**Background**

We build low-voltage switchboards. Our customers want a main switch that can be isolated, tested and exchanged without unbolting live busbars. We need a three-pole drawout air circuit breaker with its cradle, 2,000 a year.

**Goals**

- Carry 2,000 A at 400/690 V, 50 Hz, in still air, losing at most 400 W.
- Break 80 kA at 400 V and 50 kA at 690 V; carry 50 kA for 1 s (IEC 60947-2). Insulation 1,000 V, impulse 8 kV, pollution degree 3.
- Close within 80 ms of the command and be ready again within 6 s. If the 230 V supply is down, one person readies it in at most 8 strokes of 200 N.
- Open on command, on loss of the 220 V DC supply, and on overcurrent without any auxiliary supply.
- Move between connected, test and disconnected with the cubicle door shut, in at most 15 turns at 150 N. Never move while closed. Control circuits stay live in test.
- Cover live contacts whenever the breaker isn't connected. Position and cover take padlocks with 5 or 6 mm shackles.
- Keep arc gas away from operator and control wiring.
- Last 3,000 operations.

**Constraints**

- Space 450 wide, 500 high, 500 deep; 90 kg complete.
- Shelf: four M10 bolts on 265 x 175 mm.
- Busbar joints: 60 x 20 mm bars at 95 mm pitch, rows 112 mm apart, the lower one's underside 92 mm up; two 15 mm holes, 28 mm apart, 14 mm from the end.
- Earth: M10 stud.
- Door openings: 302 x 268 mm, and one 47 mm high below.
- 47 control wires; 230 V AC and 220 V DC, fused at 6 A.
- Cost to make: €1,800. Tooling: €1 million over five years.
- We have sheet-metal, machining, welding and assembly shops. Suppliers offer casting, forging, moulding, extrusion, pressing, springs, heat treatment, plating, winding and electronics.

**Design reasoning**

**What 176 kA does to copper**

The busbars fix the rear, so each pole gets 95 mm. Two load cases rule: 2,000 A for ever in still air, and the first peak of a fault, 2.2 x 80 = 176 kA. I estimate that this peak throws the breaker forward with 14 kN. The insulation rating asks for 8 mm through air and, on a group II material, 14 mm over surfaces.

The conductors are copper bars of 64 x 20 mm: 2,000/1,280 = 1.6 A/mm². The current narrows in three places. The 22 bridge fingers between conductor and terminal keep 7 x 5 mm each beside their pin slots, 770 mm² together, or 2.6 A/mm². The ten moving fingers are 14 x 5 mm at their tails, 700 mm², or 2.9 A/mm². Their braid has 20 strands of 5.7 x 6.6 mm, 752 mm², or 2.7 A/mm².

Why ten moving fingers and not one solid contact? Current crowding into a contact spot pushes the contact open with about 10⁻⁷ x I² x 2.3. One contact would see 7.1 kN at the peak. A tenth of the current gives 71 N a finger, and two small springs behind each finger press its tip with about 100 N. Sharing won't be perfect, so this needs a test.

A separate arcing contact would spare the main tips but adds a second set of fingers and springs to every pole. The cost aim decides against it. The moving tips are silver-tungsten carbide: tungsten-copper oxidises in air once arcs have worn off its silver plating, and then runs hot under load current. They meet silver-nickel fixed tips, and the arc leaves them for a runner, a horn and 17 steel plates. Gas rises through a baffle with 54 holes of 7 mm, 2,080 mm² a pole, then turns rearward under an insulating shield below the top cover.

Three separate pole boxes would need two walls in the 10 mm between chambers, and more tools. I use one pair of casings for all three poles, split across the depth. A plain joint would give only 10 mm of creepage there. A tongue 4 mm deep makes it 10 + 2 x 4 = 18 mm. Both are compression moulded in BMC, which stands heat and tracking.

**Closing at the same speed every time**

A closing solenoid is the simplest drive. The job takes about 33 J; in 80 ms that is 410 W of mechanical power, and at a fifth efficiency 2 kW from the supply. Its speed would follow the voltage, and nobody could ready it by hand. So I store the energy. Two nested springs, together 42 N/mm, go from 0.4 to 1.7 kN over 31 mm: 33 J. An 85 W gearmotor at 13 rpm turns the charging cams once in 4.6 s.

For hand charging, a ratchet of 21 teeth takes three teeth from each 56° stroke, or 51.4°. The latch holds the cams at 323°, so the seventh stroke finishes. That is 33 J over seven strokes, about 35 N mean on the handle before friction.

The lever drives a toggle, and the toggle the main shaft. Closed, each pole's arm and link stand 5° short of dead centre. The contacts' 1.3 kN in a pole's two links then turns the shaft with only 1,300 x 0.036 x sin 5° = 4 N·m a pole, which spares the trip latch. Cams, latches and rollers are case hardened for the 3,000 operations. Shunt release, undervoltage release and flux actuator press one trip bar. The current sensors charge the store that fires the actuator, so overcurrent tripping needs no outside supply.

**Forty-six millimetres of travel**

In test the breaker stands 36 mm forward, with 18.5 mm between conductor tips and live fingers; disconnected, at 46 mm, there are 28.5 mm. The control strips are long enough to stay under their contacts in test.

A screw pulling the breaker directly needs 26 turns with an M12 thread. A 4 mm pitch would need 12, but its nut must be uncoupled before the breaker can leave, and it pulls at one point 136 mm below the middle of the contacts. Instead, an M12 spindle moves a plate by 21 mm in 12 turns. Two racks on it turn pinions of 18 mm pitch radius, and two open forks take the breaker by a pin on each flank, then let go of it by themselves.

I estimate 1.5 kN to push the contacts home. With the pins 42 mm above the shaft, the spindle pulls 1.5 x 42/18 = 3.5 kN. At a friction of 0.1 that is about 6 N·m, or about 95 N on the 64 mm crank. The bronze nut locks itself. Two stays tie the spindle's bearing to the racking shaft, so this pull doesn't bend the base.

In a fault each fork, leaning 15°, takes 7 kN / cos 15° x 43.4 mm, about 315 N·m. I reckon with 320, hence 18 kN a rack and 36 kN on the spindle. Its weakest section, at the cross hole for the collar pin, is 65 mm²: 550 MPa. It needs quenched and tempered 42CrMo4, which yields at about 750 MPa. So do shaft and racks.

A latch holds the three positions, and a padlock slide blocks it. Between positions a cam lifts a slider that holds the breaker tripped. The shutter drops 32 mm behind the leaving conductors and overlaps the mask's windows by 7 mm.

Between breaker and cradle side there are 21.5 mm. A heavy telescopic slide takes about 19 and leaves no room for saddles. Plain 5 mm rails on twelve hardened rollers in aluminium guides do fit. I allot 45 kg to the breaker. It goes in as a second lift, by hooks through holes in its cheeks.

**Where the tooling money goes**

€1 million over 10,000 breakers is €100 each. It goes where one tool replaces much machining, or where counts are high: casings and rear frame, cover and controls, 264,000 bridge fingers and 102,000 arc plates a year. Side plates, cheeks and mechanism plates are laser cut and bent, with no press tools. Flat barriers are routed from GPO-3 laminate, and the rail guides are sawn from one extrusion. Terminals are sawn busbar. Gearmotor, switches, current sensors, economisers, braids, display and fasteners are bought.

**Building it**

The rear casing takes the contacts; the front casing closes over them, and the sensors go in from behind. The finished mechanism bolts to the front on four moulded-in inserts, and its links are pinned to the poles. Coils, handle, motor, cheeks and switches follow, then chutes, trip unit and cover. The cradle grows from its base: racking drive, sides with guides, rear frame with contacts, top. The breaker is lowered onto the extended rails and racked home.

**Against the brief**

- Space, 450 wide, 500 high and 500 deep: met. 395.5 mm wide over the earth stud, 437 high over the screw heads, 484 deep with the breaker disconnected and its reset button out. During charging, the handle swings about 120 mm ahead of the front face, outside the cubicle.
- Mass: met by estimate, 76 kg of the 90 allowed; to be weighed.
- Shelf holes, busbar joints, earth stud, door openings and 47 terminals: met. The base has 11 mm holes on 265 x 175 mm. The 60 x 20 mm terminals keep the given pitch, heights and 15 mm holes; the stud is M10. The front, 293 x 259 mm, passes the opening of 302 x 268, and the 45 mm high racking panel the one of 47. 30 terminals are wired, the rest are spare.
- Supplies: met; the motor takes 85 W, for which I reckon with 0.6 A, and each 220 V coil 0.26 A, behind fuses of 6 A.
- Moving with the door shut: met only if the door stands 40 to 60 mm ahead of the connected breaker's face, which the buyer has yet to confirm. The rail grips come 36 mm ahead of that face, outside the door's opening, and the crank turns 67 mm ahead of it.
- Turns: met, 12 of at most 15. Crank force: to be tested; 95 N worked.
- Ready again: 4.6 s at the motor's rated speed; to be tested under load. Strokes: met, 7 where 8 are allowed. Their peak force: to be tested; I expect about 80 N.
- Closing time: to be tested; estimate 70 ms.
- 2,000 A and 400 W: to be tested, with new tips and with tips worn by arcs; estimate 360 W.
- Breaking, short-time current, insulation, impulse, gas path and 3,000 operations: to be tested.
- The three ways of opening: provided; to be tested. Opening on overcurrent at 80 kA: missed for want of margin, with 30 N at the actuator against 24 N at the latch.
- Never move while closed: missed by the letter. A closed breaker is tripped within about 5 mm of leaving connected, while its bridge contacts still overlap. Before this design is released, the main shaft must block the release button while the breaker is closed, and the position latch, while out of its notch, must keep the breaker from closing; the linkage between breaker and cradle has to be worked out for all three positions.
- Main contacts covered, control live in test: met by geometry; the shutter overlaps the windows by 7 mm, and in test the strips still reach 3.5 mm past their contacts. Control contacts covered: missed; with the breaker out they show under their carrier, so their fuses must come out first. Before release they need a cover that shuts by itself as the plug leaves; its room has to be worked out. Padlocks: met for the position, with a 6.5 mm hole. The shutter has the same hole, but a shackle gets round its edge only with the breaker out and the rails drawn forward, and needs 18 mm of inside width. With the breaker in test or disconnected, the cover's padlock is therefore missed. I must ask the buyer whether locking it with the breaker out will do; if not, the shutter needs a lock worked from the front.
- Cost and tooling: not costed; parts, labour and tools must be priced before release. Laser-cut sheet, routed laminate, two casings and no arcing contacts serve them.

I accept some weak spots. The main tips wear with every arc. The actuator still pushes about 30 N at release, where I expect the latch to need 24 N at 80 kA, which is thin. This one I don't accept, since a fault that isn't tripped can set the switchboard alight: before release the actuator needs a stronger spring, for which its magnet, pulse and reset force have to be worked out again. The spindle's cross hole sits in the fault path. So does the bronze flange under its head, which a full fault will dent: 36,000/140 = 257 MPa. That stays open too: a hardened steel washer must take the flange's place. The rails' soft edges will take a light track from the rollers.

The model doesn't yet have the changes I require before release: it still has the weaker actuator spring, and it lacks the hardened washer under the spindle's head, the block on the release button, the position latch's lock against closing and the self-shutting cover for the control contacts.

design.py (build123d, millimetres) builds the pieces and their assembly, and ends with product, the parts list, where each made piece names the folder of its shop programs. Its other words: bodies: what moves as one, the first standing still; joins: how the copies of a body hold; joints: a tree, each at 0 in the pose drawn; stops: copies that meet at the end of a range; loops: pins that close a linkage; couples: gears, screws, belts and cables; followers: pushed along until they touch; springs: their two ends; order: each copy with the way it comes from, and how far; show: about six seconds of the product at work; stands: false if it is held, hung or bolted down; mounted: what a wall, door or bench holds; slings: cloth or cord fast to two bodies; limbs: a latch, tab or flap that bends as part of its piece; yearly: how many are made in a year; spec: the ratings, loads, sizes and flows of such a product; drives: what moves each axis; harnesses: wires and cables with their ends, holds and runs, cut to length. Part 1 of 7:

FILE: design.py
"""Drawout air circuit breaker, three poles, 2000 A, 690 V. It stands connected, open and discharged, with its undervoltage release live.

The front face of the cover is y = 0. Frames and housings are built about the product's datum; levers about
their pivots, with their thickness along x; pole parts about the middle of their pole. A pair is (y, z).
"""

import math
from functools import cache

from build123d import *


DRAFT = 0.5
SIDES = (-1, 1)
ORIGIN = (0, 0)

# Cradle
SIDE_X, SIDE_T = 167.5, 4
SIDE_OUT = SIDE_X + SIDE_T
SIDE_FRONT, SIDE_TOP, SIDE_REAR = 9, 429, 356
LUG_X, LUG_Y, LUG_R, LUG_HOLE_X = 193, 336, 2.5, 182.5
LUGS_Z = [(7, 75), (243, 343)]  # the lower one leaves room for its bend relief
LUG_BOLTS_Z, LUG_HOLES_Z = (58, 277), (32, 305, 330)
HEIGHT, TOP_T, TOP_R, TOP_FRONT, TOP_REAR, TOP_SKIRT = 432, 2, 1.5, 77, 304, 387.5
TOP_SCREWS = [(90, 421), (139, 421), (269, 421)]
BEAM_SCREWS = [(s * x, y) for s in SIDES for x, y in ((151, 107), (99, 97))]
SHIELD_STUDS = [(s * 151.5, y) for s in SIDES for y in (144, 297)]
BASE_T, BASE_FRONT, BASE_REAR, BASE_HALF, BASE_HIGH = 3, 38, 328, 187.5, 45
BASE_BOLTS = [(92, 18), (152, 18), (310, 18)]
EARTH_STUD, EARTH_LABEL_Z = (130, 18), 44
MOUNT_HOLES = [(s * 265 / 2, y) for s in SIDES for y in (105, 105 + 175)]  # for M10
GRIP_Y, GRIP_Z, GRIP_FLOOR, GRIP_WALL, GRIP_BARB_Z = (160, 262), (341.5, 380.5), 148, 2.5, (356, 372)
GRIP_FLANGE = (145, 273, 335, 403)
SLIDE_RELIEF = 0.3  # draft where a mould's slide runs along a hidden face

# Rails
GUIDES_Z, GUIDE_Y, GUIDE_BOLTS_Y, GUIDE_HOLES_Y = (84, 184), (11, 345), (36, 136, 336), (21, 322)
GUIDE_W, GUIDE_WEB = 12.8, 10
RAIL_X, RAIL_T, RAIL_Y, RAIL_Z = 157.5, 5, (13, 355), (90, 177.7)
GUIDE_ROLLERS_Y, GUIDE_ROLLER, ROLLER_WINDOW, ROLLER_BORE, ROLLER_PIN_D, ROLLER_PIN_SEAT = (21, 68, 220), (12, 5.2), 16, 4.1, 4, 3.98
RAIL_RIVETS, RAIL_GRIP_Z, RAIL_GRIP_REAR = [(23, 115), (23, 158)], (99, 174), 30
GRIP_FLUTES_Z, GRIP_FLUTE, FINGER_HOLLOW = [160.5 - 4 * i for i in range(4)], 1.4, (22, 1.8)
PULL_OUT, RAIL_STOP_SCREW = 280, (344, 142)
WIPER_SCREW = (253, 163)
CARRY_PINS, SADDLE_T, WIPER_T, STOP_BLOCK = [(100, 140), (274, 140)], 5, 0.6, (4, 16, 20)
RAIL_PLAY, SADDLE_SPACER_T, CARRY_HEAD = 0.3, 4, (18, 2.6)
SADDLE_HALF, LIFT_OFF = 16, 100  # the racking pins rise clear ahead of the rear saddles
EARTH_CONTACT_T, EARTH_CONTACT_SET, EARTH_TONGUE_Y, EARTH_TONGUE_Z = 2, 2, (104, 164), (35, 60)

# Racking drive
PANEL_Z, PANEL_WALL, PANEL_FLOORS = 22, 2.5, (3, 5, 30)  # the floors of pointer, padlock recess and crank socket
CRANK_X, CRANK_Z, POINTER_X, PADLOCK_X, RELEASE_X = -99.5, 19, -44.5, 30, 97.5
PANEL_SCREWS = [(-136, 27), (136, 16)]
SCOOP_Z, SCOOPS, POINTER_DISH = (4.5, 38.5), [(-121.5, -76.5, 6), (18, 44, PANEL_FLOORS[1])], 1
CRANK_HINGES_Y = (56, 120)
SPINDLE_PITCH, SPINDLE_TURNS = 1.75, 12  # M12
CRANK_D, CRANK_ARM_T, CRANK_FORK, CRANK_KEY, CRANK_KEY_Y = 16, 6, (6.5, 15), 10, (208, 220)
THRUST_T, SPINDLE_D, SPINDLE_SEAT, SPINDLE_Y, SPINDLE_THREAD_Y, SOCKET_DEEP = 2, 12, 16, (14, 150), 96, 13
YOKE_HALF, YOKE_T, YOKE_FOOT, YOKE_WAIST, STAY_T = 19, 8, 7, 19, 5
YOKE_Y = (BASE_FRONT + BASE_T, BASE_FRONT + BASE_T + YOKE_T)
COLLAR_D, COLLAR_FRONT, LOCK_WHEEL_D, LOCK_WHEEL_Y, LOCK_NOTCH, LOCK_NOTCHES = 22, -5, 37, (3, 8), (9.5, 14), 7
COLLAR_Y = YOKE_Y[1] + THRUST_T + 0.1 - COLLAR_FRONT
PLATE_TRAVEL = SPINDLE_PITCH * SPINDLE_TURNS
PLATE_TOP = BASE_T + 3
STROKE, TEST_STROKE, TEST_TRAVEL = 46, 36, 15.25  # connected to disconnected and to test
RACK_SHAFT = (232, 32)
MODULE, PINION_TEETH, RACK_X, RACK_W = 2, 18, 41, 28
PINION_R = MODULE * PINION_TEETH / 2
FORK_X, FORK_T, FORK_TILT, FORK_SLOT, FORK_SQUARE = 150.5, 6, 15, 11, 17
FORK_SEAT_X, FORK_PIN_X = FORK_X - FORK_T / 2, FORK_X + FORK_T / 2 + 2.1
FORK_SWING = math.degrees(PLATE_TRAVEL / PINION_R)
RACK_PIN, RACK_PIN_D, RACK_PIN_FOOT, FORK_KNEE, FORK_PRONG = (242.8, 74), 10, 22, 45, 60
RACK_Y, RACK_GAPS, RACK_SHAFT_D, BACKLASH = (-126, 28), [i + 0.5 for i in range(-6, 2)], 22, 0.15
PINION_HUB, PINION_PIN_X = (30, 18), RACK_W / 2 + 9
RACK_SHAFT_PINS = [(8, RACK_X + PINION_PIN_X), (4, FORK_PIN_X)]
STAY_FOOT, STAY_FOOT_X, STAY_FOOT_HOLES = (12, 36), 19.5, [(0, s * 11) for s in SIDES]  # square bar and its length
STAY_SCREWS = [(s * STAY_FOOT_X, RACK_SHAFT[0] + y) for s in SIDES for _, y in STAY_FOOT_HOLES]
NUT_Y, NUT_BODY, NUT_TENON, NUT_EAR_Z, NUT_STUD_X = 116, 20, 16, PLATE_TOP + 6, 17
THRUST_BAR_T, PLATE_HALF = 10, RACK_X + RACK_W / 2 + 2
PADLOCK_PULL, SHACKLE_HOLE, SHACKLE_AT = 17, 6.5, (13.5, 31)  # for shackles of 5 and 6
NUT_STUDS = [(s * NUT_STUD_X, NUT_Y) for s in SIDES]
PADLOCK_PIN_Y, PADLOCK_STEM, RELEASE_ROD_Y, RELEASE_COLLAR_Y = 84, 8, -1, 4.5
RELEASE_ROD_D, RELEASE_STEM_END, RELEASE_TAB_Y = 6, 10, 49
PLATE_STUDS, GUIDE_BUSH_TOP, GUIDE_BUSH_BORE = [(0, 165), (0, 256), (80, 130)], 5.5, 5.2
POINTER_SEAT, POINTER_CLIP_Y, POINTER_PIN_Y = (2.8, 13), BASE_FRONT + BASE_T + 0.2, 74
POINTER_CAM_X, POINTER_CAM_T, PUSH_FIT = POINTER_X + 5, 1.5, 5.9
POSITION_PIVOT, POSITION_TOOTH_Y, PLATE_EDGE_X = (122, 62), 128, 108
POSITION_TOOTH, POSITION_TOOTH_LEAN, POSITION_FINGER = 6.2, 13, 10  # deeper than a padlock's slack lets them lift
POSITION_SPRING = [(142, 62), (142, 92)]
INTERLOCK_X, INTERLOCK_Y, INTERLOCK_Z, INTERLOCK_LIFT = -60.5, 106, 47, 4.5
INTERLOCK_CAM_Z = (INTERLOCK_Z - 1, INTERLOCK_Z + 3.7)  # valleys and humps allow for the breaker standing 0.8 high or low
INTERLOCK_CAM_STUDS = [(-76, 62), (-76, 104)]
INTERLOCK_STUDS = [(INTERLOCK_Y, 85), (INTERLOCK_Y, 195)]

# Rear frame, terminals and shutter
POLE_PITCH = 95
POLES_X = (-POLE_PITCH, 0, POLE_PITCH)
BAR_W, BAR_T = 60, 20
ROWS_Z = (92 + BAR_T / 2, 92 + 112 + BAR_T / 2)
BAYS = [(x, z) for z in ROWS_Z for x in POLES_X]
FRAME_FRONT, FRAME_WEB, BAY_FLOOR, FRAME_REAR, DEPTH = 320, 360, 376, 383.5, 421
FRAME_Z, FRAME_NUT_Y = (38, 308), LUG_Y + SIDE_T + 12
FRAME_BOLTS = [(s * LUG_HOLE_X, z) for s in SIDES for z in LUG_BOLTS_Z]
TERMINAL_FRONT, CAGE_MOUTH, CAGE_SCREW_Y, CAGE_THREAD, CAGE_T, CAGE_COLLAR = 356, 342, 365, 12, 2, 1.5
BUSBAR_HOLE, BUSBAR_HOLES = 15, [(s * 14, DEPTH - 14) for s in SIDES]
CAGE_FEET = [(s * 18.5, t * 20.5) for s in SIDES for t in SIDES]
BRIDGE_Y, BRIDGE_Z, BRIDGE_BACK_Z, BRIDGE_T, BRIDGE_PITCH, BRIDGE_COUNT = 346, 16, 26, 5, 5.4, 11
BRIDGE_LEAF_T, BRIDGE_PIN_D, BRIDGE_BACK_PIN_D, BRIDGE_FLOAT = 0.8, 4, 6, 0.65
BRIDGE_BACK_PIN_Z = BRIDGE_BACK_Z + (BRIDGE_BACK_PIN_D - BRIDGE_PIN_D) / 2
CAGE_RIBS = [(s * (BAR_W / 2 + CAGE_T + 3.7), t * 9) for s in SIDES for t in SIDES]
BRIDGE_FINGERS_X = [(i - (BRIDGE_COUNT - 1) / 2) * BRIDGE_PITCH for i in range(BRIDGE_COUNT)]
MASK_Y, SHUTTER_Y, SHUTTER_T, SHUTTER_DROP, SHUTTER_EAR_Z = 318, 314.85, 3, 32, 307
SHUTTER_LOCK = (132, 165)
SHUTTER_POSTS = [(s * 120, z) for s in SIDES for z in (146, 266)]
POST_Z, POST_SOCKET = (-11, -1.5, 3.3, 6.3), (4, 2.5)
SHUTTER_PIVOT, SHUTTER_LEVER_X, SHUTTER_SPRING_X = (273, 306), 164.5, 157
SHUTTER_TOE, SHUTTER_TAIL, SHUTTER_SWING, SHUTTER_LEVER_T, LEVER_BORE, LEVER_BUSH = (13, -9.5), (-20, -3), 41, 5, 13.1, (5.8, 9, 15)
SHUTTER_GUIDE_SCREWS = [(343, 215), (324, 202)]
SHUTTER_CAM_STUDS, SHUTTER_RAMP_X, SHUTTER_CAM_Y, SHUTTER_CAM_Z = [(272, 285), (292, 285)], (162, 166), (263, 310.2), (276, 294)
SHUTTER_GUIDE_Z, SHUTTER_GUIDE_T = (195, 222), 3
SPRING_WINDOW = (155.4, SIDE_X - SHUTTER_GUIDE_T + SLIDE_RELIEF, 310, 322)
HOOK_SLOT, HOOK_SLOTS = (2, 1.6), [(SHUTTER_SPRING_X, SHUTTER_Y + SHUTTER_T / 2 + s * 1.9) for s in SIDES]

# Secondary terminals, 47 ways
WAYS, WAY_PITCH = 47, 4.9
WAYS_X = [(i - (WAYS - 1) / 2) * WAY_PITCH for i in range(WAYS)]
LOWER_WAYS_X, UPPER_WAYS_X = WAYS_X[::2], WAYS_X[1::2]
LOWER_SEAT, UPPER_SEAT = (54, 405), (65, 421)
STRIP_T, STRIP_W, LEAF_W, WIPE_Y, WIPE_Z = 0.8, 2.8, 1.8, 91, 372
PLUG_STRIP_Y = (WIPE_Y - 4, WIPE_Y + TEST_STROKE + 3.5)  # in the test position the live strips still lie under the comb
PLUG_HALF, PLUG_FRONT, PLUG_REAR = 119.4, 58.5, PLUG_STRIP_Y[1] + 4
STRIP_EYE_Z, STRIP_HEAD, TERMINAL_INSERT = WIPE_Z - STRIP_T / 2 - 10, (1.6, 0.5), 4
BLOCK_HALF, BLOCK_EAR_X, BLOCK_SCREW_Z, CARRIER_SCREW_Z = 118.5, 127, 401, 418
BLOCK_FRONT, BLOCK_FOOT, BLOCK_DECK, BLOCK_WALL, BLOCK_EAR_Y, CARRIER_EAR_Y = 47, 393, 417, 2, (51, 55), 73
COMB_Y, COMB_Z, KEEPER_Z = (52.8, WIPE_Y + 8), (WIPE_Z + 1.3, 386), WIPE_Z + 3.8
CARRIER_MOUTH = [(BLOCK_HALF + 0.3, BLOCK_EAR_Y[0]), (BLOCK_HALF + 1, 125)]
MARKER_STRIP, MARKER_Z = (232, 16), 375
COMB_TOP = [(BLOCK_EAR_Y[0], COMB_Z[1] + 0.4), (COMB_Y[1] + 2, COMB_Z[1] - 0.1)]

# Front cover
FRONT_HALF, FRONT_Z, FRONT_DEEP, COVER_T = 146, (70, 328), 55, 3
HOOD_HALF, HOOD_Z, HOOD_REAR, COVER_FOOT = 155, (285, 367), 150, 49
UPPER_COVER_SCREWS = [(s * 143.5, 338) for s in SIDES]
LOWER_COVER_SCREWS = [(s * 132, 58) for s in SIDES]
HANDLE_SLOT_X, HANDLE_SLOT_TOP, WELL_FLOOR, WELL_STEP = (51, 76.5), 317, (42, 44.5), 296
BUTTONS_X, BUTTON_W, BUTTON_Z = (-25, 27), 27, (228, 255)
FLAG_WINDOWS_X, FLAG_WINDOW_Z, FLAG_REVEAL = (-23.5, 28), (191, 204.5), 5.4
TRIP_X, TRIP_Z, TRIP_REAR = (-136, -54), (77, 317), 46
DOOR_HINGE, DOOR_LUGS_Z, DOOR_DEEP, SEAL_HOLE, SEAL_LUG_Z = (-136, -3.5), (90, 304), 7, (-50.5, -3.5), (103, 106)
DOOR_LUG, DOOR_BOSS, DOOR_NAIL_Z, DOOR_TAB_Z = 6, 1, (177, 186), (SEAL_LUG_Z[1] + 0.3, 119)
CATCH_X, CATCH_ROOT, CATCH_LEDGE, CATCH_CREST, CATCH_T, CATCH_BITE, CATCH_LIFT = (-52.8, -49.4), -1, 7.5, 8.2, 1.3, 0.5, 5
DOOR_PIN_HOLES = [(end + s, lug - 8 * s) for s, end, lug in zip(SIDES, TRIP_Z, DOOR_LUGS_Z)]
DISPLAY_X, DISPLAY_Z = (-126.5, -67.5), (246, 266.5)
KEYS = [(-123 + 18 * i, 133.5) for i in range(4)]
ROUND_KEY, RESET_BUTTON = (-69.5, 214.5), (-98, 308.5)
STATE_LAMPS = [(-69.5, 189 + 8 * i) for i in range(3)]
CURVE_LAMPS = [(-117, 215.5), (-103, 199), (-89, 177.5), (-78, 169), (-119, 175.5)]
TRIP_SCREWS = [(x, z) for x in (-126.5, -63.5) for z in (92, 286)]
TRIP_MOUNTS = [(-105, 150), (-105, 240)]
TRIP_BRACKET_SCREWS = [(72, 205), (72, 240)]
TRIP_FACE_Y, TRIP_FLOOR, KEY_MAT_T = (0.5, 3), TRIP_REAR - 2, 1.5
BOARD_X, BOARD_Y, BOARD_Z, BOARD_T, BOARD_R = (TRIP_X[0] + 5, TRIP_X[1] - 5), 8, (TRIP_Z[0] + 5, 298), 1.6, 1
CONTROL_PLUG, SENSOR_PLUG, ACTUATOR_PLUG = (-95, 91), (-70.5, 162), (-121, 273)
LABEL_T, RATING_PLATE, RATING_CORNER, RATING_SUNK = 0.25, (59, 126), (81.5, 81), 0.5

# Casings and cheeks
CASE_HALF, CHEEK_T = 143, 3
CASE_FRONT, CASE_SPLIT, CASE_REAR, CASE_Z = 176, 244, 305, (54, 352)
CHAMBER_HALF, LEDGE_HALF, LEDGE_Z = 42.5, 35, (238, 254)
CASE_BOLTS = [(s * POLE_PITCH / 2, z) for s in SIDES for z in (66, 196, 246)]
CASE_BOSS_D, CASE_SPIGOT, BLIND_INSERT_D, BLIND_INSERT_LONG, BLIND_INSERT_FOOT, BLIND_INSERT_THREAD = 19, (12, 8), 9, 14, (12, 3.5), 11.5
SOCKET_FLOOR = CASE_SPLIT - CASE_SPIGOT[1] - 0.3
FRONT_CHEEK_SCREWS, REAR_CHEEK_SCREWS = [(190, 146), (205, 246)], [(283, 162), (283, 246)]
MECHANISM_SCREWS = [(s * 60, z) for s in SIDES for z in (146, 246)]
SENSOR_SIZE, SENSOR_SCREWS = (84, 49), [(s * POLE_PITCH / 2, z) for s in SIDES for z in (86, 118)]
VENT_SCREWS_X, VENT_SCREWS_Y, VENT_T, VENT_LIP = (-25, 25), (181, 300), 10, (4, 6)
TOP_BEAM_Y, TOP_BEAM_Z, TOP_BEAM_T = (64, 104), 358, 2.5
TOP_BEAM_SCREWS = [(82, 338), (96, 338)]
PLUG_SCREWS = [(s * 112, 84) for s in SIDES]
TIE_ROD, EARTH_BOND, EARTH_STRAP = (128, 60), (165, 80), (16, 1.5)
APRON_Z, APRON_TIES = (365, 367.5), [(x, 165) for x in (-100, -50, 0, 70, 108)]
CHEEK_TIES, FOOT_TIE = [(125, 316), (104, 280), (92, 200), (92, 120), (126, 104), (115, 138)], (190, 66)
DUCT_X, DUCT_Z = (-CASE_HALF, 7.5 - CASE_HALF), (60, 68)
LINER_T, LINER_Y = 0.8, (CASE_SPLIT - 28, CASE_SPLIT + 28)
LAP_X, LAP_DEEP, LAP_FOOT = (137.7, 140.1), 10, 74
ARM_POCKET, ARM_POCKET_FLOOR, GAS_WALL, POLE_LINK_X, LINK_SLOT = (15, 33, 151, 200), 185, 3.5, 7.6, (7.4, 153, 197)
CASE_BOLT_SEAT, HEAD_SCREW_SEAT, CASE_RECESS, CASE_STEP, CASE_WALL = CASE_SPLIT + 30.4, 4.2, 211, 130, 7
BUSH_SEAT, BUSH_BORE, BUSH_FLANGE, ROD_THREAD = 19, 15, (24, 2), 13
# Poles
CONDUCTOR_W, CONDUCTOR_TIP, HEAD_T, HEAD_SCREW_X, HEAD_SCREW_Z = 64, 340, 14, 18, 19
HEADS_Y, HEAD_TOP, NOSE = (252, 274), 28, (2, 30)  # the nose leads in by 2 at 30 degrees
TIP_T, RUNNER_T, POLE_LINK_T, BARRIER_T, CHUTE_CHEEK_T = 2.5, 2, 6, 2, 3
CARRIER_PIVOT, CARRIER_HALF, LEG_T = (CASE_SPLIT, 71), 33.2, 3
CARRIER_EYE, CARRIER_EYES_X, FINGER_PIN, CARRIER_Z = (-18, 109), (11, 19), (12, 107), (83, 156)
LEG_SCREWS = [(-6, 89), (-18, 150)]
FINGERS, FINGER_T, FINGER_PITCH, FINGER_ROCK, FINGER_HUB_R, FINGER_SEAT_PLAY = 10, 5, 6.5, 6, 12, 0.2
FINGERS_X = [(i - (FINGERS - 1) / 2) * FINGER_PITCH for i in range(FINGERS)]
BRAID_W, BRAID_T, BRAID_FOOT, BRAID_BOW, BRAID_R, STRAND_GAP, BRAID_RELIEF = 64, 14, 14, (233.5, 126), 15, 0.8, 4.5
SPRING_ROWS, SPRING_FLOOR, FINGER_BACK = (131, 141), -14, 10
POLE_ARM, POLE_ARM_END, POLE_LINK, POLE_ARM_OPEN = 36, 9, 52, -69  # closed, arm and link stand 5 degrees short of dead centre, which spares the latch
ARC_PLATES, ARC_PLATE_T, ARC_FAN, ARC_RADIUS, CHUTE_Y, CHUTE_HALF = 17, 1.5, 0.6, 455, 240, 37.5
ARC_TAB, STAKED_HEAD = 10, (13, 1.2)
ARC_FOOT, ARC_TABS = 266, (16, 56)
BAFFLE_Z, BAFFLE_T, BAFFLE_HOLE, BAFFLE_TAB, BAFFLE_TABS = 343.5, 5, 7, 20, (-34, 0, 34)
ARC_NOTCH, RUNNER_W, HORN_KNEE, HORN_TONGUE = [(0, 30, 3), (28, 0, 2)], 26, (0, -8), (30, -30)

# Mechanism
PLATE_X, PLATE_T = 39, 4
PLATE_OUT = PLATE_X + PLATE_T
LEVER_T, PIN_D, PIN_PLAY, DOWEL_SEAT, PILLAR_D, CROSS_ROD_D = 8, 8, 0.06, 7.98, 12, 5
SPRING_EYE, ANCHOR_SEAT, POST_NECK, TAIL_NECK, TAIL_NECK_X, TIE_NECK, NECK_W = 2, 3, 4, 6, 24.5, 8, 2.5
OPENING_SPRING_X, HANDLE_SPRING_X, LATCH_SPRING_X, FLAG_SPRING_X, FLAG_ANCHOR = POLE_PITCH + TAIL_NECK_X, 57, 7.8, 28.5, (24, 171)
CAM_SHAFT, MAIN_SHAFT, LEVER_PIVOT, LATCH_PIVOT = (50, 118), (140, 196), (88, 163), (152, 268)
TRIP_SHAFT, CLOSE_SHAFT, FLAG_ROD, BUTTON_ROD, STOP_ROD = (72, 282), (52, 262), (42, 198), (11, 250), (22, 212)
SPRING_SEAT, SPRING_BRIDGE_T, SPRING_TENON, TOGGLE_STOP = (193, 108), 10, 24, (130.5, 229)
CAM_BASE, CAM_PEAK, CAM_PEAK_AT, CHARGED, CAM_EDGE_AT, CAM_T = 15, 40, 305, 323, 326, 6
CAM_PIN_R, CAM_PIN_AT, CAM_SHOULDER, ROLLER_D = 26, 127, PLATE_X - 2.2, 20
LEVER_ROLLER, LEVER_EYE, LEVER_FLAG_PIN, NOSE_R = (-13, -44), (4, -62), (-8, 36), 80
DRIVE_ARM, DRIVE_ARM_OPEN, TOGGLE_LINK, KNEE_D, UPPER_LINK_X = 32, 150, 47, 16, 9.3
LATCH_EYE, LATCH_BELLY, LATCH_REACH, CLOSING_REACH = (-44, 8), ((-44, -3), (12, -15)), 81, 64.6
HALF_SHAFT_D, TRIP_BITE, CLOSING_BITE, PADDLE_SEAT, PADDLE_T = 12, 10.4, 10, 4.5, 2
LATCH_OVERRUN = 0.4  # at the belly; on reset the tip falls 2 below the half-shaft
LATCH_GAP, LATCH_GAP_R, PADDLE_W, HALF_SHAFT_JOURNAL, BEARING_SEAT, CLOSING_EYE = 10, 0.5, 16, 10, 18, (-6, 50)
COIL_ARM, COIL_STROKE, COIL_AMPS, SHELF_Z, SHELF_T = 32, 6, 0.26, 300, 3
COIL_D, COIL_BORE, COIL_H, COIL_PLUG_T, COIL_SCREWS, COIL_SCREWS_AT, LEAD_HOLE = 34, 30, 44, 4, [(s * 11, 0) for s in SIDES], 60, 7
WINDING_D, COIL_TAPE_T, LEAD_BORE, LEAD_BUSH = 25.5, 1, 5.2, (-3, 1.2)
POLE_D, POLE_FACE, POLE_CONE, HOLDING_CONE, POLE_WELL, PLUNGER_D, COLLAR_BORE, MAGNET_T = 14, 13.8, (13, 20), (13, 17.5), (7, 1.5), 13.9, 14.2, 2
SHIM_D, SHIM_T, SHIM_SEAT = 8, 0.2, 8.5
ACTUATOR_RUN_UP, ACTUATOR_SPRING_SEAT, ROD_PLAY, SLIDER_PLAY, BITE_SCREW = 1, 0, 0.5, 0.6, (-83, 90.5)
PUSH_ROD_D, PUSH_ROD_SEAT, PUSH_ROD_TOP, PUSH_ROD_GROOVE, ACTUATOR_SHOULDER = 4, 3.97, 35.5, (3.2, 0.65), -5
RESET_PIVOT, RESET_LUG_X, RESET_ROD_Y, RESET_ROD_D, RESET_ROD_SEAT, RESET_COLLAR_Y = (75, 340), -93.1, 11, 3, 2.9, (21.3, 23.3)
SHELF_SCREWS = [(s * 57, y) for s in SIDES for y in (72, 132)]
PADDLE_X, PADDLE_FRONT, PADDLE_EYE_Y, TRIP_EYE_X = 30, -26, -22.5, -34.5
CLOSING_PADDLE_X, CLOSING_PADDLE_W, CLOSING_PADDLE_EYE_X, CLOSING_PADDLE_TAIL = -12, 10, -8.3, 13
ROCKER_X, ROCKER_Z, ROCKER_EAR, ROCKER_EYE_X = (-19.8, PLATE_X - 0.3), 10.5, 9, 18
HOOK_PIVOT, HOOK_EYE, HOOK_REACH, HOOK_BITE, HOOK_SPRING_X, HOOK_RIVET_D, HOOK_RIVET_HEAD = (-21, 21), (3, -34), 28.3, 2.5, -14.8, 3.5, (5, 1)
TRIP_BAR_SCREWS_X = (-PADDLE_X, -84)
COILS = {"closing coil": (PADDLE_X, CLOSE_SHAFT), "shunt release": (-PADDLE_X, TRIP_SHAFT),
         "undervoltage release": (-66, TRIP_SHAFT), "flux actuator": (-102, TRIP_SHAFT)}
FLAG_ROD_D, FLAG_ROD_JOURNAL, FLAG_HUB, FLAG_BORE = 12, 8, 16.3, 12.15
FLAG_X, FLAG_ENDS, FLAG_WEB, FLAG_R, FLAG_SPOKE_AT, FLAG_EYE_R, FLAG_HORN = 21.5, (-17, 17), (-1.5, 1.5), 36, 187, 18, (46.5, 112)
RATCHET_TEETH, RATCHET_R, RATCHET_ROOT, RATCHET_X = 21, 22, 19, (47.5, 62.5)
CAM_HEXAGON, CAM_SEAT, RATCHET_FLATS, HANDLE_JOURNAL, MOTOR_TONGUE, PAWL_T = 17, 16.96, 12, 12, (6, 8), 6
PAWL_PIVOT, PAWL_TIP, PAWL_ANCHOR, PAWL_EYE, PAWL_BORE, PAWL_SPRING_OFF = (28, -17), (-8.3, 15.8), (47, -26), (0.5, -9.5), 8.1, 5.8
SMALL_PIVOT_D, SMALL_PIVOT_BORE = 5, 5.1
DRIVE_PAWL_AT, HOLDING_PAWL_AT = 8 * 360 / RATCHET_TEETH, 0
HANDLE_X, HANDLE_LEVER_X, HANDLE_HUB_R, HANDLE_LUG, HANDLE_SWING = (55, 72), (63, 67), 33, 47, 56
DRIVE_PAWL_X, HOLDING_PAWL_X = HANDLE_LEVER_X[0] - 3.4, PLATE_OUT + 6
HANDLE_SCREWS, HANDLE_FLOOR, HANDLE_NOTCH = [(-26, 87), (-29, 152)], HANDLE_X[1] - 2.5, (-10.5, 5.3)
GUARD_SCREWS = [(72, 218), (72, 242)]
MOTOR_X, MOTOR_POST_D, MOTOR_POST_FLATS, MOTOR_AXIS, MOTOR_D = 82, 10, (9, 8), (113, 37.5), 48
SLIDER_STUD_D, SLIDER_STUD_THREAD, GUARD_T, BRACKET_T, LINK_T = 12, 10, 1.5, 2.5, 3
PIVOT_SEAT, PIVOT_JOURNAL, SPRING_ROD_D, SPRING_ROD_TENON, PLUNGER_BORE_Y = 14, 10, 14, 10, (6, 55)
KEEPER_PIN_D, KEEPER_PIN_Y, KEEPER_SLOT_W, KEEPER_SLOT_Y = 4, -46, 5, (12, 45)
BUFFER_D, BUFFER_BORE, BUFFER_X, CLOSING_BUFFER_X = 20, PILLAR_D - 0.4, (-20, 20), (-13, 13)
PLUNGER_FLANGE, PLUNGER_SLEEVE, SPRING_SPIGOT = (42, 5), 21, (30, 2.5)
OPEN_ARM_X, CLOSE_ARM_X, BUTTON_NOSES, OPEN_PUSH, CLOSE_PUSH, BUTTON_PLAY, TRIP_TONGUE = -27, 27, (30, 24), 17, 16, 1.2, -46
BUTTON_EYE, BUTTON_ANCHOR, BUTTON_SPRING_X = (10, 2), (21, 233.5), 33.8
AUX_PLUNGER_Y, AUX_SCREWS = 164, [(162, 228), (162, 260)]
AUX_Y, AUX_Z, AUX_TABS, AUX_POLES_X, ECONOMISER_W = (150, 174), (216, 272), (154, 246), [89.5 + 9 * i for i in range(6)], 20
LIMIT_Y, LIMIT_Z, LIMIT_PLUNGER_Y, LIMIT_SCREWS = (30.5, 58.5), (150, 166), 51, [(33.5, 153), (55.5, 163)]
LIMIT_X, LIMIT_ROLLER_D, LIMIT_ROLLER_Z, LIMIT_TRAVEL = PLATE_X - 5, 4.8, 148.2, 3
ECONOMISERS_X = [(i + 0.5) * ECONOMISER_W - CASE_HALF for i in range(2)]
PLATE_TIE, CABLE_BUSH, CABLE_BUSH_SEAT = (86, 147), (117, 150), 10


# Plane geometry

def polar(about, radius, angle):
    return about[0] + radius * math.cos(math.radians(angle)), about[1] + radius * math.sin(math.radians(angle))


def bearing(start, end):
    return math.degrees(math.atan2(end[1] - start[1], end[0] - start[0]))


def carried(pivot, point, angle=0):
    """Where a lever's point lies when the lever sits on pivot, turned by angle."""
    return polar(pivot, math.hypot(*point), bearing(ORIGIN, point) + angle)


def crossing(a, ra, b, rb, side):
    """The point ra from a and rb from b, left (1) or right (-1) of the line from a to b."""
    d = math.dist(a, b)
    return polar(a, ra, bearing(a, b) + side * math.degrees(math.acos((ra * ra + d * d - rb * rb) / (2 * ra * d))))


def toward(start, end, distance):
    return polar(start, distance, bearing(start, end))


# The linkage as it stands: the knee rests on the nose of the discharged lever, and holds the trip latch up.
CRANK_PIN = polar(MAIN_SHAFT, DRIVE_ARM, DRIVE_ARM_OPEN)
KNEE = crossing(LEVER_PIVOT, NOSE_R + KNEE_D / 2, CRANK_PIN, TOGGLE_LINK, 1)
LATCH_PIN = crossing(LATCH_PIVOT, math.hypot(*LATCH_EYE), KNEE, TOGGLE_LINK, -1)
LATCH_LIFT = bearing(ORIGIN, LATCH_EYE) - bearing(LATCH_PIVOT, LATCH_PIN)
ARM_PIN = polar(MAIN_SHAFT, POLE_ARM, POLE_ARM_OPEN)
CARRIER_PIN = crossing(CARRIER_PIVOT, math.hypot(*CARRIER_EYE), ARM_PIN, POLE_LINK, -1)
CARRIER_OPEN = bearing(CARRIER_PIVOT, CARRIER_PIN) - bearing(ORIGIN, CARRIER_EYE)
FINGER_PIVOT = carried(CARRIER_PIVOT, FINGER_PIN, CARRIER_OPEN)
THRUST_PIN, ROLLER_PIN, FLAG_PIN = (carried(LEVER_PIVOT, p) for p in (LEVER_EYE, LEVER_ROLLER, LEVER_FLAG_PIN))
OPEN_STOP = polar(ARM_PIN, POLE_ARM_END + BUFFER_D / 2, POLE_ARM_OPEN - 75)
LATCH_STOP = polar(carried(LATCH_PIVOT, toward(*LATCH_BELLY, 27.5)), CROSS_ROD_D / 2 + LATCH_OVERRUN, bearing(*LATCH_BELLY) - 90)
LATCH_STOP_ARM = math.dist(LATCH_PIVOT, LATCH_STOP) * math.cos(math.radians(bearing(LATCH_STOP, LATCH_PIVOT) - bearing(*LATCH_BELLY)))
PADDLE_STOP = carried(CLOSE_SHAFT, (CLOSING_PADDLE_TAIL, CROSS_ROD_D / 2 - PADDLE_SEAT))
HOOK_PIN = carried(CLOSE_SHAFT, HOOK_PIVOT)
CROSS_RODS = [BUTTON_ROD, STOP_ROD, LATCH_STOP, PADDLE_STOP]
PILLARS = [EARTH_BOND, TOGGLE_STOP, OPEN_STOP, (24, 160)]
PLUNGER_FACE = (THRUST_PIN[0] + ROLLER_D / 2, SPRING_SEAT[1])
MOTOR_POSTS = [polar(CAM_SHAFT, HANDLE_LUG, HANDLE_SWING + 12.3), (104, 152), (66, 78)]
CRANK_EYE = polar(ORIGIN, DRIVE_ARM, DRIVE_ARM_OPEN - POLE_ARM_OPEN)
PLATE_SEATS = [(BUSH_SEAT, [CAM_SHAFT]), (BEARING_SEAT, [TRIP_SHAFT]), (PIVOT_JOURNAL, [LEVER_PIVOT, LATCH_PIVOT]), (HALF_SHAFT_JOURNAL, [CLOSE_SHAFT]),
               (FLAG_ROD_JOURNAL, [FLAG_ROD]), (4, CROSS_RODS)]
HANDLE_SEATS = [(HANDLE_JOURNAL, [ORIGIN]), (PIN_D, [carried(ORIGIN, PAWL_PIVOT, DRIVE_PAWL_AT)]), (4, [(HANDLE_LUG, 0)]),
                (ANCHOR_SEAT, [carried(ORIGIN, PAWL_ANCHOR, DRIVE_PAWL_AT)])]
PLATE_ANCHORS = [carried(CAM_SHAFT, PAWL_ANCHOR, HOLDING_PAWL_AT), FLAG_ANCHOR, BUTTON_ANCHOR]
ARC_CENTRE = (CHUTE_Y, ARC_FOOT - ARC_RADIUS)
*ARC_TILTS, HORN_TILT = [(i - (ARC_PLATES - 1) / 2) * ARC_FAN for i in range(ARC_PLATES + 1)]


# Sketches

def outline(*corners):
    """A polygon of corners (u, v), or (u, v, radius) where they are rounded."""
    if sum(a[0] * b[1] - b[0] * a[1] for a, b in zip(corners, corners[1:] + corners[:1])) < 0:
        corners = corners[::-1]
    runs = []
    for before, corner, after in zip(corners[-1:] + corners[:-1], corners, corners[1:] + corners[:1]):
        tip, radius = Vector(corner[:2]), corner[2] if len(corner) > 2 else 0
        if radius:
            a, b = (Vector(before[:2]) - tip).normalized(), (Vector(after[:2]) - tip).normalized()
            half = math.acos(a.dot(b)) / 2
            leg = radius / math.tan(half)
            runs.append((tip + a * leg, tip + (a + b).normalized() * (radius / math.sin(half) - radius), tip + b * leg))
        else:
            runs.append((tip,))
    with BuildSketch(mode=Mode.PRIVATE) as sketch:
        with BuildLine():
            for run, following in zip(runs, runs[1:] + runs[:1]):
                if len(run) == 3:
                    ThreePointArc(*run)
                if (following[0] - run[-1]).length > 1e-6:
                    Line(run[-1], following[0])
        make_face()
    return sketch.sketch


def rect(u0, u1, v0, v1, radius=0):
    return outline((u0, v0, radius), (u1, v0, radius), (u1, v1, radius), (u0, v1, radius))


def repeated(shape, places):
    with BuildSketch(mode=Mode.PRIVATE) as sketch:
        with Locations(*places):
            add(shape)
    return sketch.sketch


def rects(width, height, places, radius=0):
    return repeated(rect(-width / 2, width / 2, -height / 2, height / 2, radius), places)


def discs(diameter, places=(ORIGIN,)):
    with BuildSketch(mode=Mode.PRIVATE) as sketch:
        with Locations(*places):
            Circle(diameter / 2)
    return sketch.sketch


def hexagons(flats, places=(ORIGIN,), turn=0):
    with BuildSketch(mode=Mode.PRIVATE) as sketch:
        with Locations(*places):
            RegularPolygon(flats / 2, 6, major_radius=False, rotation=turn)
    return sketch.sketch


def lobes(*circles):
    """The outline drawn tight round circles (centre, radius), listed anticlockwise; a negative radius is a hollow."""
    tangents = []
    for (a, ra), (b, rb) in zip(circles, circles[1:] + circles[:1]):
        tangents.append(bearing(a, b) - math.degrees(math.acos((ra - rb) / math.dist(a, b))))
    with BuildSketch(mode=Mode.PRIVATE) as sketch:
        with BuildLine():
            for i, (centre, radius) in enumerate(circles):
                start, end = tangents[i - 1], tangents[i]
                sweep = (end - start) % 360 - 360 * (radius < 0)
                ThreePointArc(*(polar(centre, radius, start + sweep * k / 2) for k in range(3)))
                Line(polar(centre, radius, end), polar(*circles[(i + 1) % len(circles)], end))
        make_face()
    return sketch.sketch


def slot(start, end, width):
    return lobes((start, width / 2), (end, width / 2))


def segment(start, middle, end):
    """What lies between an arc and its chord."""
    with BuildSketch(mode=Mode.PRIVATE) as sketch:
        with BuildLine():
            ThreePointArc(start, middle, end)
            Line(end, start)
        make_face()
    return sketch.sketch


def folded(thickness, radius, *path):
    """The section of a sheet whose middle follows path, bent with that inner radius."""
    left, right = [], []
    for i, point in enumerate(path):
        into = bearing(path[i - 1], point) if i else bearing(point, path[1])
        out = bearing(point, path[i + 1]) if i + 1 < len(path) else into
        turn = (out - into + 180) % 360 - 180
        reach = thickness / 2 / math.cos(math.radians(turn / 2))
        radii = (radius, radius + thickness) if turn > 0 else (radius + thickness, radius) if turn < 0 else (0, 0)
        left.append((*polar(point, reach, into + turn / 2 + 90), radii[0]))
        right.append((*polar(point, reach, into + turn / 2 - 90), radii[1]))
    return outline(*right, *left[::-1])


# Features, used inside BuildPart. Along x a sketch is (y, z), along y (x, z), along z (x, y).

def pad(axis, start, end, sketch, draft=0, mode=Mode.ADD):
    """Extrudes the sketch from start to end along the axis; with draft it narrows on the way."""
    plane, sign = {"x": (Plane.YZ, 1), "y": (Plane.XZ, -1), "z": (Plane.XY, 1)}[axis]
    faces = [face if face.normal_at().Z > 0 else -face for face in sketch.faces()]
    prism = extrude(faces, abs(end - start), taper=draft, mode=Mode.PRIVATE)
    if (end - start) * sign < 0:
        prism = prism.mirror(Plane.XY)
    add(prism.moved(plane.offset(start * sign).location), mode=mode)


def pocket(axis, start, end, sketch, draft=0):
    pad(axis, start, end, sketch, draft, Mode.SUBTRACT)


def bore(axis, start, end, diameter, places=(ORIGIN,), draft=0):
    pocket(axis, start, end, discs(diameter, places), draft)


def both_ways(parting, ends, sketch):
    """Extrudes along x from the parting toward both ends, with draft."""
    for end in ends:
        pad("x", parting, end, sketch, DRAFT)


def cored_bearing(parting, ends, diameter):
    """A bore along x that two tapered pins form; they meet at the parting, where it has this diameter."""
    for end in ends:
        bore("x", end, parting, diameter + 2 * abs(end - parting) * math.tan(math.radians(DRAFT)), draft=DRAFT)


def tap(axis, start, end, diameter, places=(ORIGIN,)):
    """A blind thread from start to end; its core hole runs two pitches further."""
    pitch = PITCHES[diameter]
    bore(axis, start, end + math.copysign(2 * pitch, end - start), diameter - pitch, places)
    bore(axis, start, end, diameter, places)


def countersink(mouth, places):
    """Cones of 90 degrees, sunk upward from z = 0."""
    with Locations(*places):
        Cone(mouth / 2, 1, mouth / 2 - 1, align=(Align.CENTER, Align.CENTER, Align.MIN), mode=Mode.SUBTRACT)


def turn(axis, start, *steps, lead=0.4):
    """Revolves steps (diameter, end) about the axis from start on, with a chamfer at both ends."""
    profile, at = [], start
    for diameter, end in steps:
        profile += [(at, diameter / 2), (end, diameter / 2)]
        at = end
    if lead:
        first, last = profile[0][1], profile[-1][1]
        profile = [(start, first - lead), (start + lead, first), *profile[1:-1], (at - lead, last), (at, last - lead)]
    plane, about = {"x": (Plane.XY, Axis.X), "y": (Plane.YZ, Axis.Y), "z": (Plane.ZX, Axis.Z)}[axis]
    revolve(plane * outline((start, 0), *profile, (at, 0)), about)


def blank(thickness, sketch, *holes):
    """A flat piece about x = 0, with holes (diameter, places)."""
    with BuildPart() as piece:
        pad("x", -thickness / 2, thickness / 2, sketch)
        for diameter, places in holes:
            bore("x", -thickness, thickness, diameter, places)
    return piece.part


def sleeve(axis, start, end, outer, inner, lead=0.0):
    with BuildPart() as piece:
        turn(axis, start, (outer, end), lead=lead)
        bore(axis, start, end, inner)
    return piece.part


def other_hand(shape):
    with BuildPart() as piece:
        add(shape)
        mirror(about=Plane.YZ, mode=Mode.REPLACE)
    return piece.part


# Standard parts

PAN_HEADS = {2.9: (5.5, 2.4), 3: (5.6, 2.4), 3.5: (6.6, 2.9), 4: (8, 3.1), 4.2: (8, 3.5), 5: (9.5, 3.7), 6: (12, 4.6)}
CAP_HEADS, SUNK_HEADS = {5: (8.5, 4), 6: (10, 5)}, {4: (8.96, 2.5)}
PITCHES = {3: 0.5, 4: 0.7, 5: 0.8, 6: 1, 8: 1.25, 10: 1.5, 12: 1.75}
HEXAGONS = {3: (5.5, 2, 2.4), 4: (7, 2.8, 3.2), 5: (8, 3.5, 4.7), 6: (10, 4, 5.2), 8: (13, 5.3, 6.8), 10: (16, 6.4, 8.4)}
WASHERS = {3: (3.2, 7, 0.5), 4: (4.3, 9, 0.8), 5: (5.3, 10, 1), 6: (6.4, 12, 1.6), 8: (8.4, 16, 1.6), 10: (10.5, 20, 2)}
LOCK_WASHERS = {4: (4.1, 7.6, 0.9), 5: (5.1, 9.2, 1.2), 6: (6.1, 11.8, 1.6), 8: (8.1, 14.8, 2), 10: (10.2, 18.1, 2.2)}
CLAMP_WASHER, CLAMP_WASHER_T = "square terminal washer DIN46288", 0.8
CLIPS, CLIP_GROOVE = {3.2: (7, 0.6), 4: (9, 0.7), 6: (12, 0.7)}, 0.75
CLINCH_HOLES, CLINCH_BODIES = {4: 5.4, 5: 6.4}, {4: 7.9, 5: 8.7}
INSERT_HOLES, LIMITER_HOLE, KNURL = {3: 4.2, 4: 5.6, 5: 7, 6: 8}, 11, 0.08
INSERT, SPRING_PIN, LIMITER = "knurled press-in insert", "spring pin ISO8752", "knurled steel spacer sleeve"
GROOVED_PIN, HARD_PIN, BLIND_INSERT = "centre-grooved pin ISO8743", "hardened dowel pin ISO8734", "blind mould-in insert with hexagon foot"
LOCK_WASHER, NECKED_PIN, PIN_NECKS = "lock washer DIN127 B", "grooved pin with neck DIN1469", {2: (1, 0.8), 3: (1.5, 1)}


def chamfered_hexagon(flats, height):
    pad("z", 0, height, hexagons(flats))
    corner, bevel = flats * 0.6, flats * 0.08
    rim = outline((0, 0), (0, flats * 0.49), (bevel, corner), (height - bevel, corner), (height, flats * 0.49), (height, 0))
    revolve(Plane.ZX * rim, Axis.Z, mode=Mode.INTERSECT)


@cache
def blind_insert_body():
    """The moulding closes round its foot, which can neither turn nor pull out."""
    flats, high = BLIND_INSERT_FOOT
    with BuildPart(mode=Mode.PRIVATE) as body:
        turn("z", -BLIND_INSERT_LONG, (BLIND_INSERT_D, 0), lead=0)
        pad("z", -BLIND_INSERT_LONG, high - BLIND_INSERT_LONG, hexagons(flats))
    return body.part


@cache
def standard(name):
    kind, size = name.rsplit(" ", 1)
    d, length = (*map(float, size.lstrip("M").split("x")), 0)[:2]
    with BuildPart() as piece:
        if kind in ("ISO7045", "TAPPING"):
            head, high = PAN_HEADS[d]
            point, taper = (0.1 * d, 0.8 * d) if kind == "TAPPING" else (0.39 * d, 0.12 * d)
            revolve(Plane.ZX * outline((-length, 0), (-length, point), (taper - length, d / 2), (0, d / 2), (0, head / 2),
                                       (high, head / 2, 0.6 * high), (high, 0)), Axis.Z)
            for wide, long in ((0.13, 0.55), (0.55, 0.13)):
                pocket("z", high, 0.35 * high, rects(wide * head, long * head, [ORIGIN]))
        elif kind == "ISO4762":
            head, key = CAP_HEADS[d]
            turn("z", -length, (d, 0), (head, d), lead=0.5)
            pocket("z", d, 0.45 * d, hexagons(key))
        elif kind == "ISO10642":
            head, key = SUNK_HEADS[d]
            revolve(Plane.ZX * outline((-length, 0), (-length, d / 2 - 0.5), (0.5 - length, d / 2), ((d - head) / 2, d / 2), (0, head / 2), (0, 0)), Axis.Z)
            pocket("z", 0, -0.4 * d, hexagons(key))
        elif kind == "ISO4026":
            turn("z", -length, (d, 0), lead=0.7)
            pocket("z", 0, -0.6 * d, hexagons(d / 2))
        elif kind == "ISO4017":
            chamfered_hexagon(*HEXAGONS[d][:2])
            turn("z", -length, (d, 1), lead=0.6)
        elif kind in ("ISO4032", "ISO4035"):
            chamfered_hexagon(HEXAGONS[d][0], HEXAGONS[d][2] if kind == "ISO4032" else d / 2)
            bore("z", 0, d, d)
        elif kind == "ISO7089":
            add(sleeve("z", 0, *WASHERS[d][::-1]))
        elif kind == LOCK_WASHER:  # pressed flat
            add(sleeve("z", 0, *LOCK_WASHERS[d][::-1]))
            pocket("z", 0, d, rect(0, 2 * d, -0.4, 0.4))
        elif kind == CLAMP_WASHER:  # pressed flat
            hole, side, _ = WASHERS[d]
            pad("z", 0, CLAMP_WASHER_T, rects(side, side, [ORIGIN], 0.8))
            bore("z", 0, CLAMP_WASHER_T, hole)
        elif kind == "DIN6799":
            outer, thick = CLIPS[d]
            add(sleeve("z", 0, thick, outer, d))
            pocket("z", 0, thick, rect(0, outer, -0.42 * d, 0.42 * d))
        elif kind == INSERT:
            add(sleeve("z", -length, 0, INSERT_HOLES[d] + KNURL, d, 0.3))
        elif kind == BLIND_INSERT:
            add(blind_insert_body())
            bore("z", -BLIND_INSERT_THREAD, 0, d)
        elif kind == LIMITER:
            add(sleeve("z", -length, 0, LIMITER_HOLE + KNURL, d + 0.5, 0.2))
        elif kind == SPRING_PIN:
            add(sleeve("z", 0, length, d + 0.06, 0.6 * d, 0.1 * d))
            pocket("z", 0, length, rect(0, d, -0.04 * d, 0.04 * d))
        elif kind == GROOVED_PIN:
            turn("z", 0, (d, length / 4), (d + 0.08, 3 * length / 4), (d, length), lead=0.1 * d)
        elif kind == NECKED_PIN:  # about the middle of its neck
            neck, wide = PIN_NECKS[d]
            turn("z", 1.5 * wide - length, (d + 0.06, -wide / 2), (neck, wide / 2), (d, 1.5 * wide), lead=0.1 * d)
        elif kind == "CLINCH":
            turn("z", -0.9, (CLINCH_HOLES[d], 0), (CLINCH_BODIES[d], 2), lead=0)
            bore("z", -0.9, 2, d)
        elif kind == "RIVET":
            head, high = 0.875 * d, 0.6 * d
            revolve(Plane.ZX * outline((-length - high, 0), (-length - high, head, 0.95 * high), (-length, head), (-length, d / 2),
                                       (0, d / 2), (0, head), (high, head, 0.95 * high), (high, 0)), Axis.Z)
        else:  # dowel, press stud, magnet
            turn("z", 0, (d, length), lead=0.2)
    return piece.part

# Cradle

@cache
def make_right_side_plate():
    knuckle = LUG_Y - LUG_R
    (low0, low1), (high0, high1) = LUGS_Z
    with BuildPart() as piece:
        pad("x", SIDE_X, SIDE_OUT, outline(
            (55, 0), (BASE_REAR, 0, 2), (BASE_REAR, low0, 2), (knuckle, low0), (knuckle, low1), (knuckle - 5, low1, 1.4), (knuckle - 5, low1 + 3, 1.4),
            (SIDE_REAR - 8, low1 + 3, 2), (SIDE_REAR, 88, 2), (SIDE_REAR, 230, 2), (SIDE_REAR - 10, high0 - 4, 2), (knuckle - 5, high0 - 4, 1.9),
            (knuckle - 5, high0, 1.9), (knuckle, high0), (knuckle, high1), (TOP_REAR, high1, 3), (TOP_REAR, SIDE_TOP, 2), (31, SIDE_TOP, 3),
            (SIDE_FRONT, 400, 3), (SIDE_FRONT, 175, 2), (31, 175, 2), (31, 97, 2), (SIDE_FRONT, 97, 2), (SIDE_FRONT, 46, 2),
            (42, 46, 0.8), (42, 7, 2), (55, 7, 2)))
        for z0, z1 in LUGS_Z:
            middle, back = SIDE_X + SIDE_T / 2, LUG_Y + SIDE_T / 2
            pad("z", z0, z1, folded(SIDE_T, LUG_R, (middle, knuckle - 2), (middle, back), (LUG_X, back)))
        fillet(piece.edges().filter_by(Axis.Y).group_by(Axis.X)[-1], 2)
        bore("y", LUG_Y, LUG_Y + SIDE_T, 9, [(LUG_HOLE_X, z) for z in LUG_BOLTS_Z + LUG_HOLES_Z])
        pocket("x", SIDE_X, SIDE_OUT, rect(GRIP_Y[0] - 0.2, GRIP_Y[1] + 0.2, GRIP_Z[0] - 0.2, GRIP_Z[1] + 0.2, 2))
        pocket("x", SIDE_X, SIDE_OUT, slot((235, 66), (220, 62), 9))  # sight slot for the racking fork
        for diameter, places in (
                (5.5, TOP_SCREWS), (6.6, BASE_BOLTS + [WIPER_SCREW]), (6.6, [(y, z) for y in GUIDE_BOLTS_Y for z in GUIDES_Z]),
                (8, [(y, z) for y in GUIDE_HOLES_Y for z in GUIDES_Z]), (10.5, [EARTH_STUD]), (BUSH_SEAT, [RACK_SHAFT]),
                (8.4, [SHUTTER_PIVOT]), (4.5, SHUTTER_GUIDE_SCREWS),
                (4, [(45, 257), (105, 257), (91, 221), (55, 53), (113, 53), (156, 49)])):  # for accessories
            bore("x", SIDE_X, SIDE_OUT, diameter, places)
    return piece.part


@cache
def make_left_side_plate():
    with BuildPart() as piece:
        add(other_hand(make_right_side_plate()))
        bore("x", -SIDE_OUT, -SIDE_X, 4, [(40, 390)])
    return piece.part


@cache
def make_earth_label():
    with BuildPart() as piece:
        pad("y", 0, -LABEL_T, discs(16))
    return piece.part


@cache
def make_base():
    middle, wall = BASE_T / 2, SIDE_X - BASE_T / 2
    with BuildPart() as piece:
        pad("x", -BASE_HALF, BASE_HALF, folded(BASE_T, BASE_T, (BASE_FRONT + middle, BASE_HIGH), (BASE_FRONT + middle, middle), (53, middle)))
        fillet(piece.edges().filter_by(Axis.Y).group_by(Axis.Z)[-1], 4)
        pad("z", 0, BASE_T, rect(-161, 161, 53, 60))
        pocket("z", 0, BASE_T, rects(20, 7, [(s * 167, 56.5) for s in SIDES], 3))  # bend reliefs
        pad("y", 60, BASE_REAR, folded(BASE_T, BASE_T, (-wall, 30), (-wall, middle), (wall, middle), (wall, 30)))
        pocket("x", -SIDE_X, SIDE_X, slot(RACK_SHAFT, (RACK_SHAFT[0], 60), BUSH_FLANGE[0] + 2))
        bore("x", -SIDE_X, SIDE_X, 6.6, BASE_BOLTS)
        bore("x", -SIDE_X, SIDE_X, 10.5, [EARTH_STUD])
        front = ("y", BASE_FRONT, BASE_FRONT + BASE_T)
        pocket(*front, rects(4.5, 29, [(s * 179, 25) for s in SIDES], 1.5))
        pocket(*front, rects(5.6, PADLOCK_STEM + 0.6, [(PADLOCK_X, PANEL_Z)]))
        for diameter, places in ((SPINDLE_SEAT, [(0, PANEL_Z)]), (CRANK_D + 1, [(CRANK_X, CRANK_Z)]), (CLINCH_HOLES[5], PANEL_SCREWS),
                                 (6.3, [(POINTER_X, PANEL_Z), (RELEASE_X, PANEL_Z)])):
            bore(*front, diameter, places)
        for diameter, places in ((11, MOUNT_HOLES), (5, PLATE_STUDS + [POSITION_PIVOT] + INTERLOCK_CAM_STUDS), (4, POSITION_SPRING[1:]), (4.5, STAY_SCREWS)):
            bore("z", 0, BASE_T, diameter, places)
        countersink(SUNK_HEADS[4][0], STAY_SCREWS)
        pocket("z", 0, BASE_T, rects(50, 90, [(s * 88, 255) for s in SIDES], 8))  # air inlets
    return piece.part


@cache
def make_top_cover():
    middle, wall, front = HEIGHT - TOP_T / 2, SIDE_X - TOP_T / 2, TOP_FRONT + TOP_T / 2
    with BuildPart() as piece:
        pad("y", TOP_FRONT + 5, TOP_REAR, folded(TOP_T, TOP_R, (-wall, 411), (-wall, middle), (wall, middle), (wall, 411)))
        pad("x", 5 - SIDE_X, SIDE_X - 5, folded(TOP_T, TOP_R, (front, TOP_SKIRT), (front, middle), (TOP_FRONT + 6, middle)))  # open corners
        pad("y", TOP_FRONT, TOP_FRONT + TOP_T, rect(0.3 - SIDE_X, SIDE_X - 0.3, TOP_SKIRT, HEIGHT - 2 * TOP_T))
        bore("x", -SIDE_X, SIDE_X, CLINCH_HOLES[5], TOP_SCREWS)
        bore("y", TOP_FRONT, TOP_FRONT + TOP_T, CLINCH_HOLES[5], [(s * BLOCK_EAR_X, CARRIER_SCREW_Z) for s in SIDES])
        bore("z", HEIGHT - TOP_T, HEIGHT, 4.5, BEAM_SCREWS)
        bore("z", HEIGHT - TOP_T, HEIGHT, 4, SHIELD_STUDS)
    return piece.part
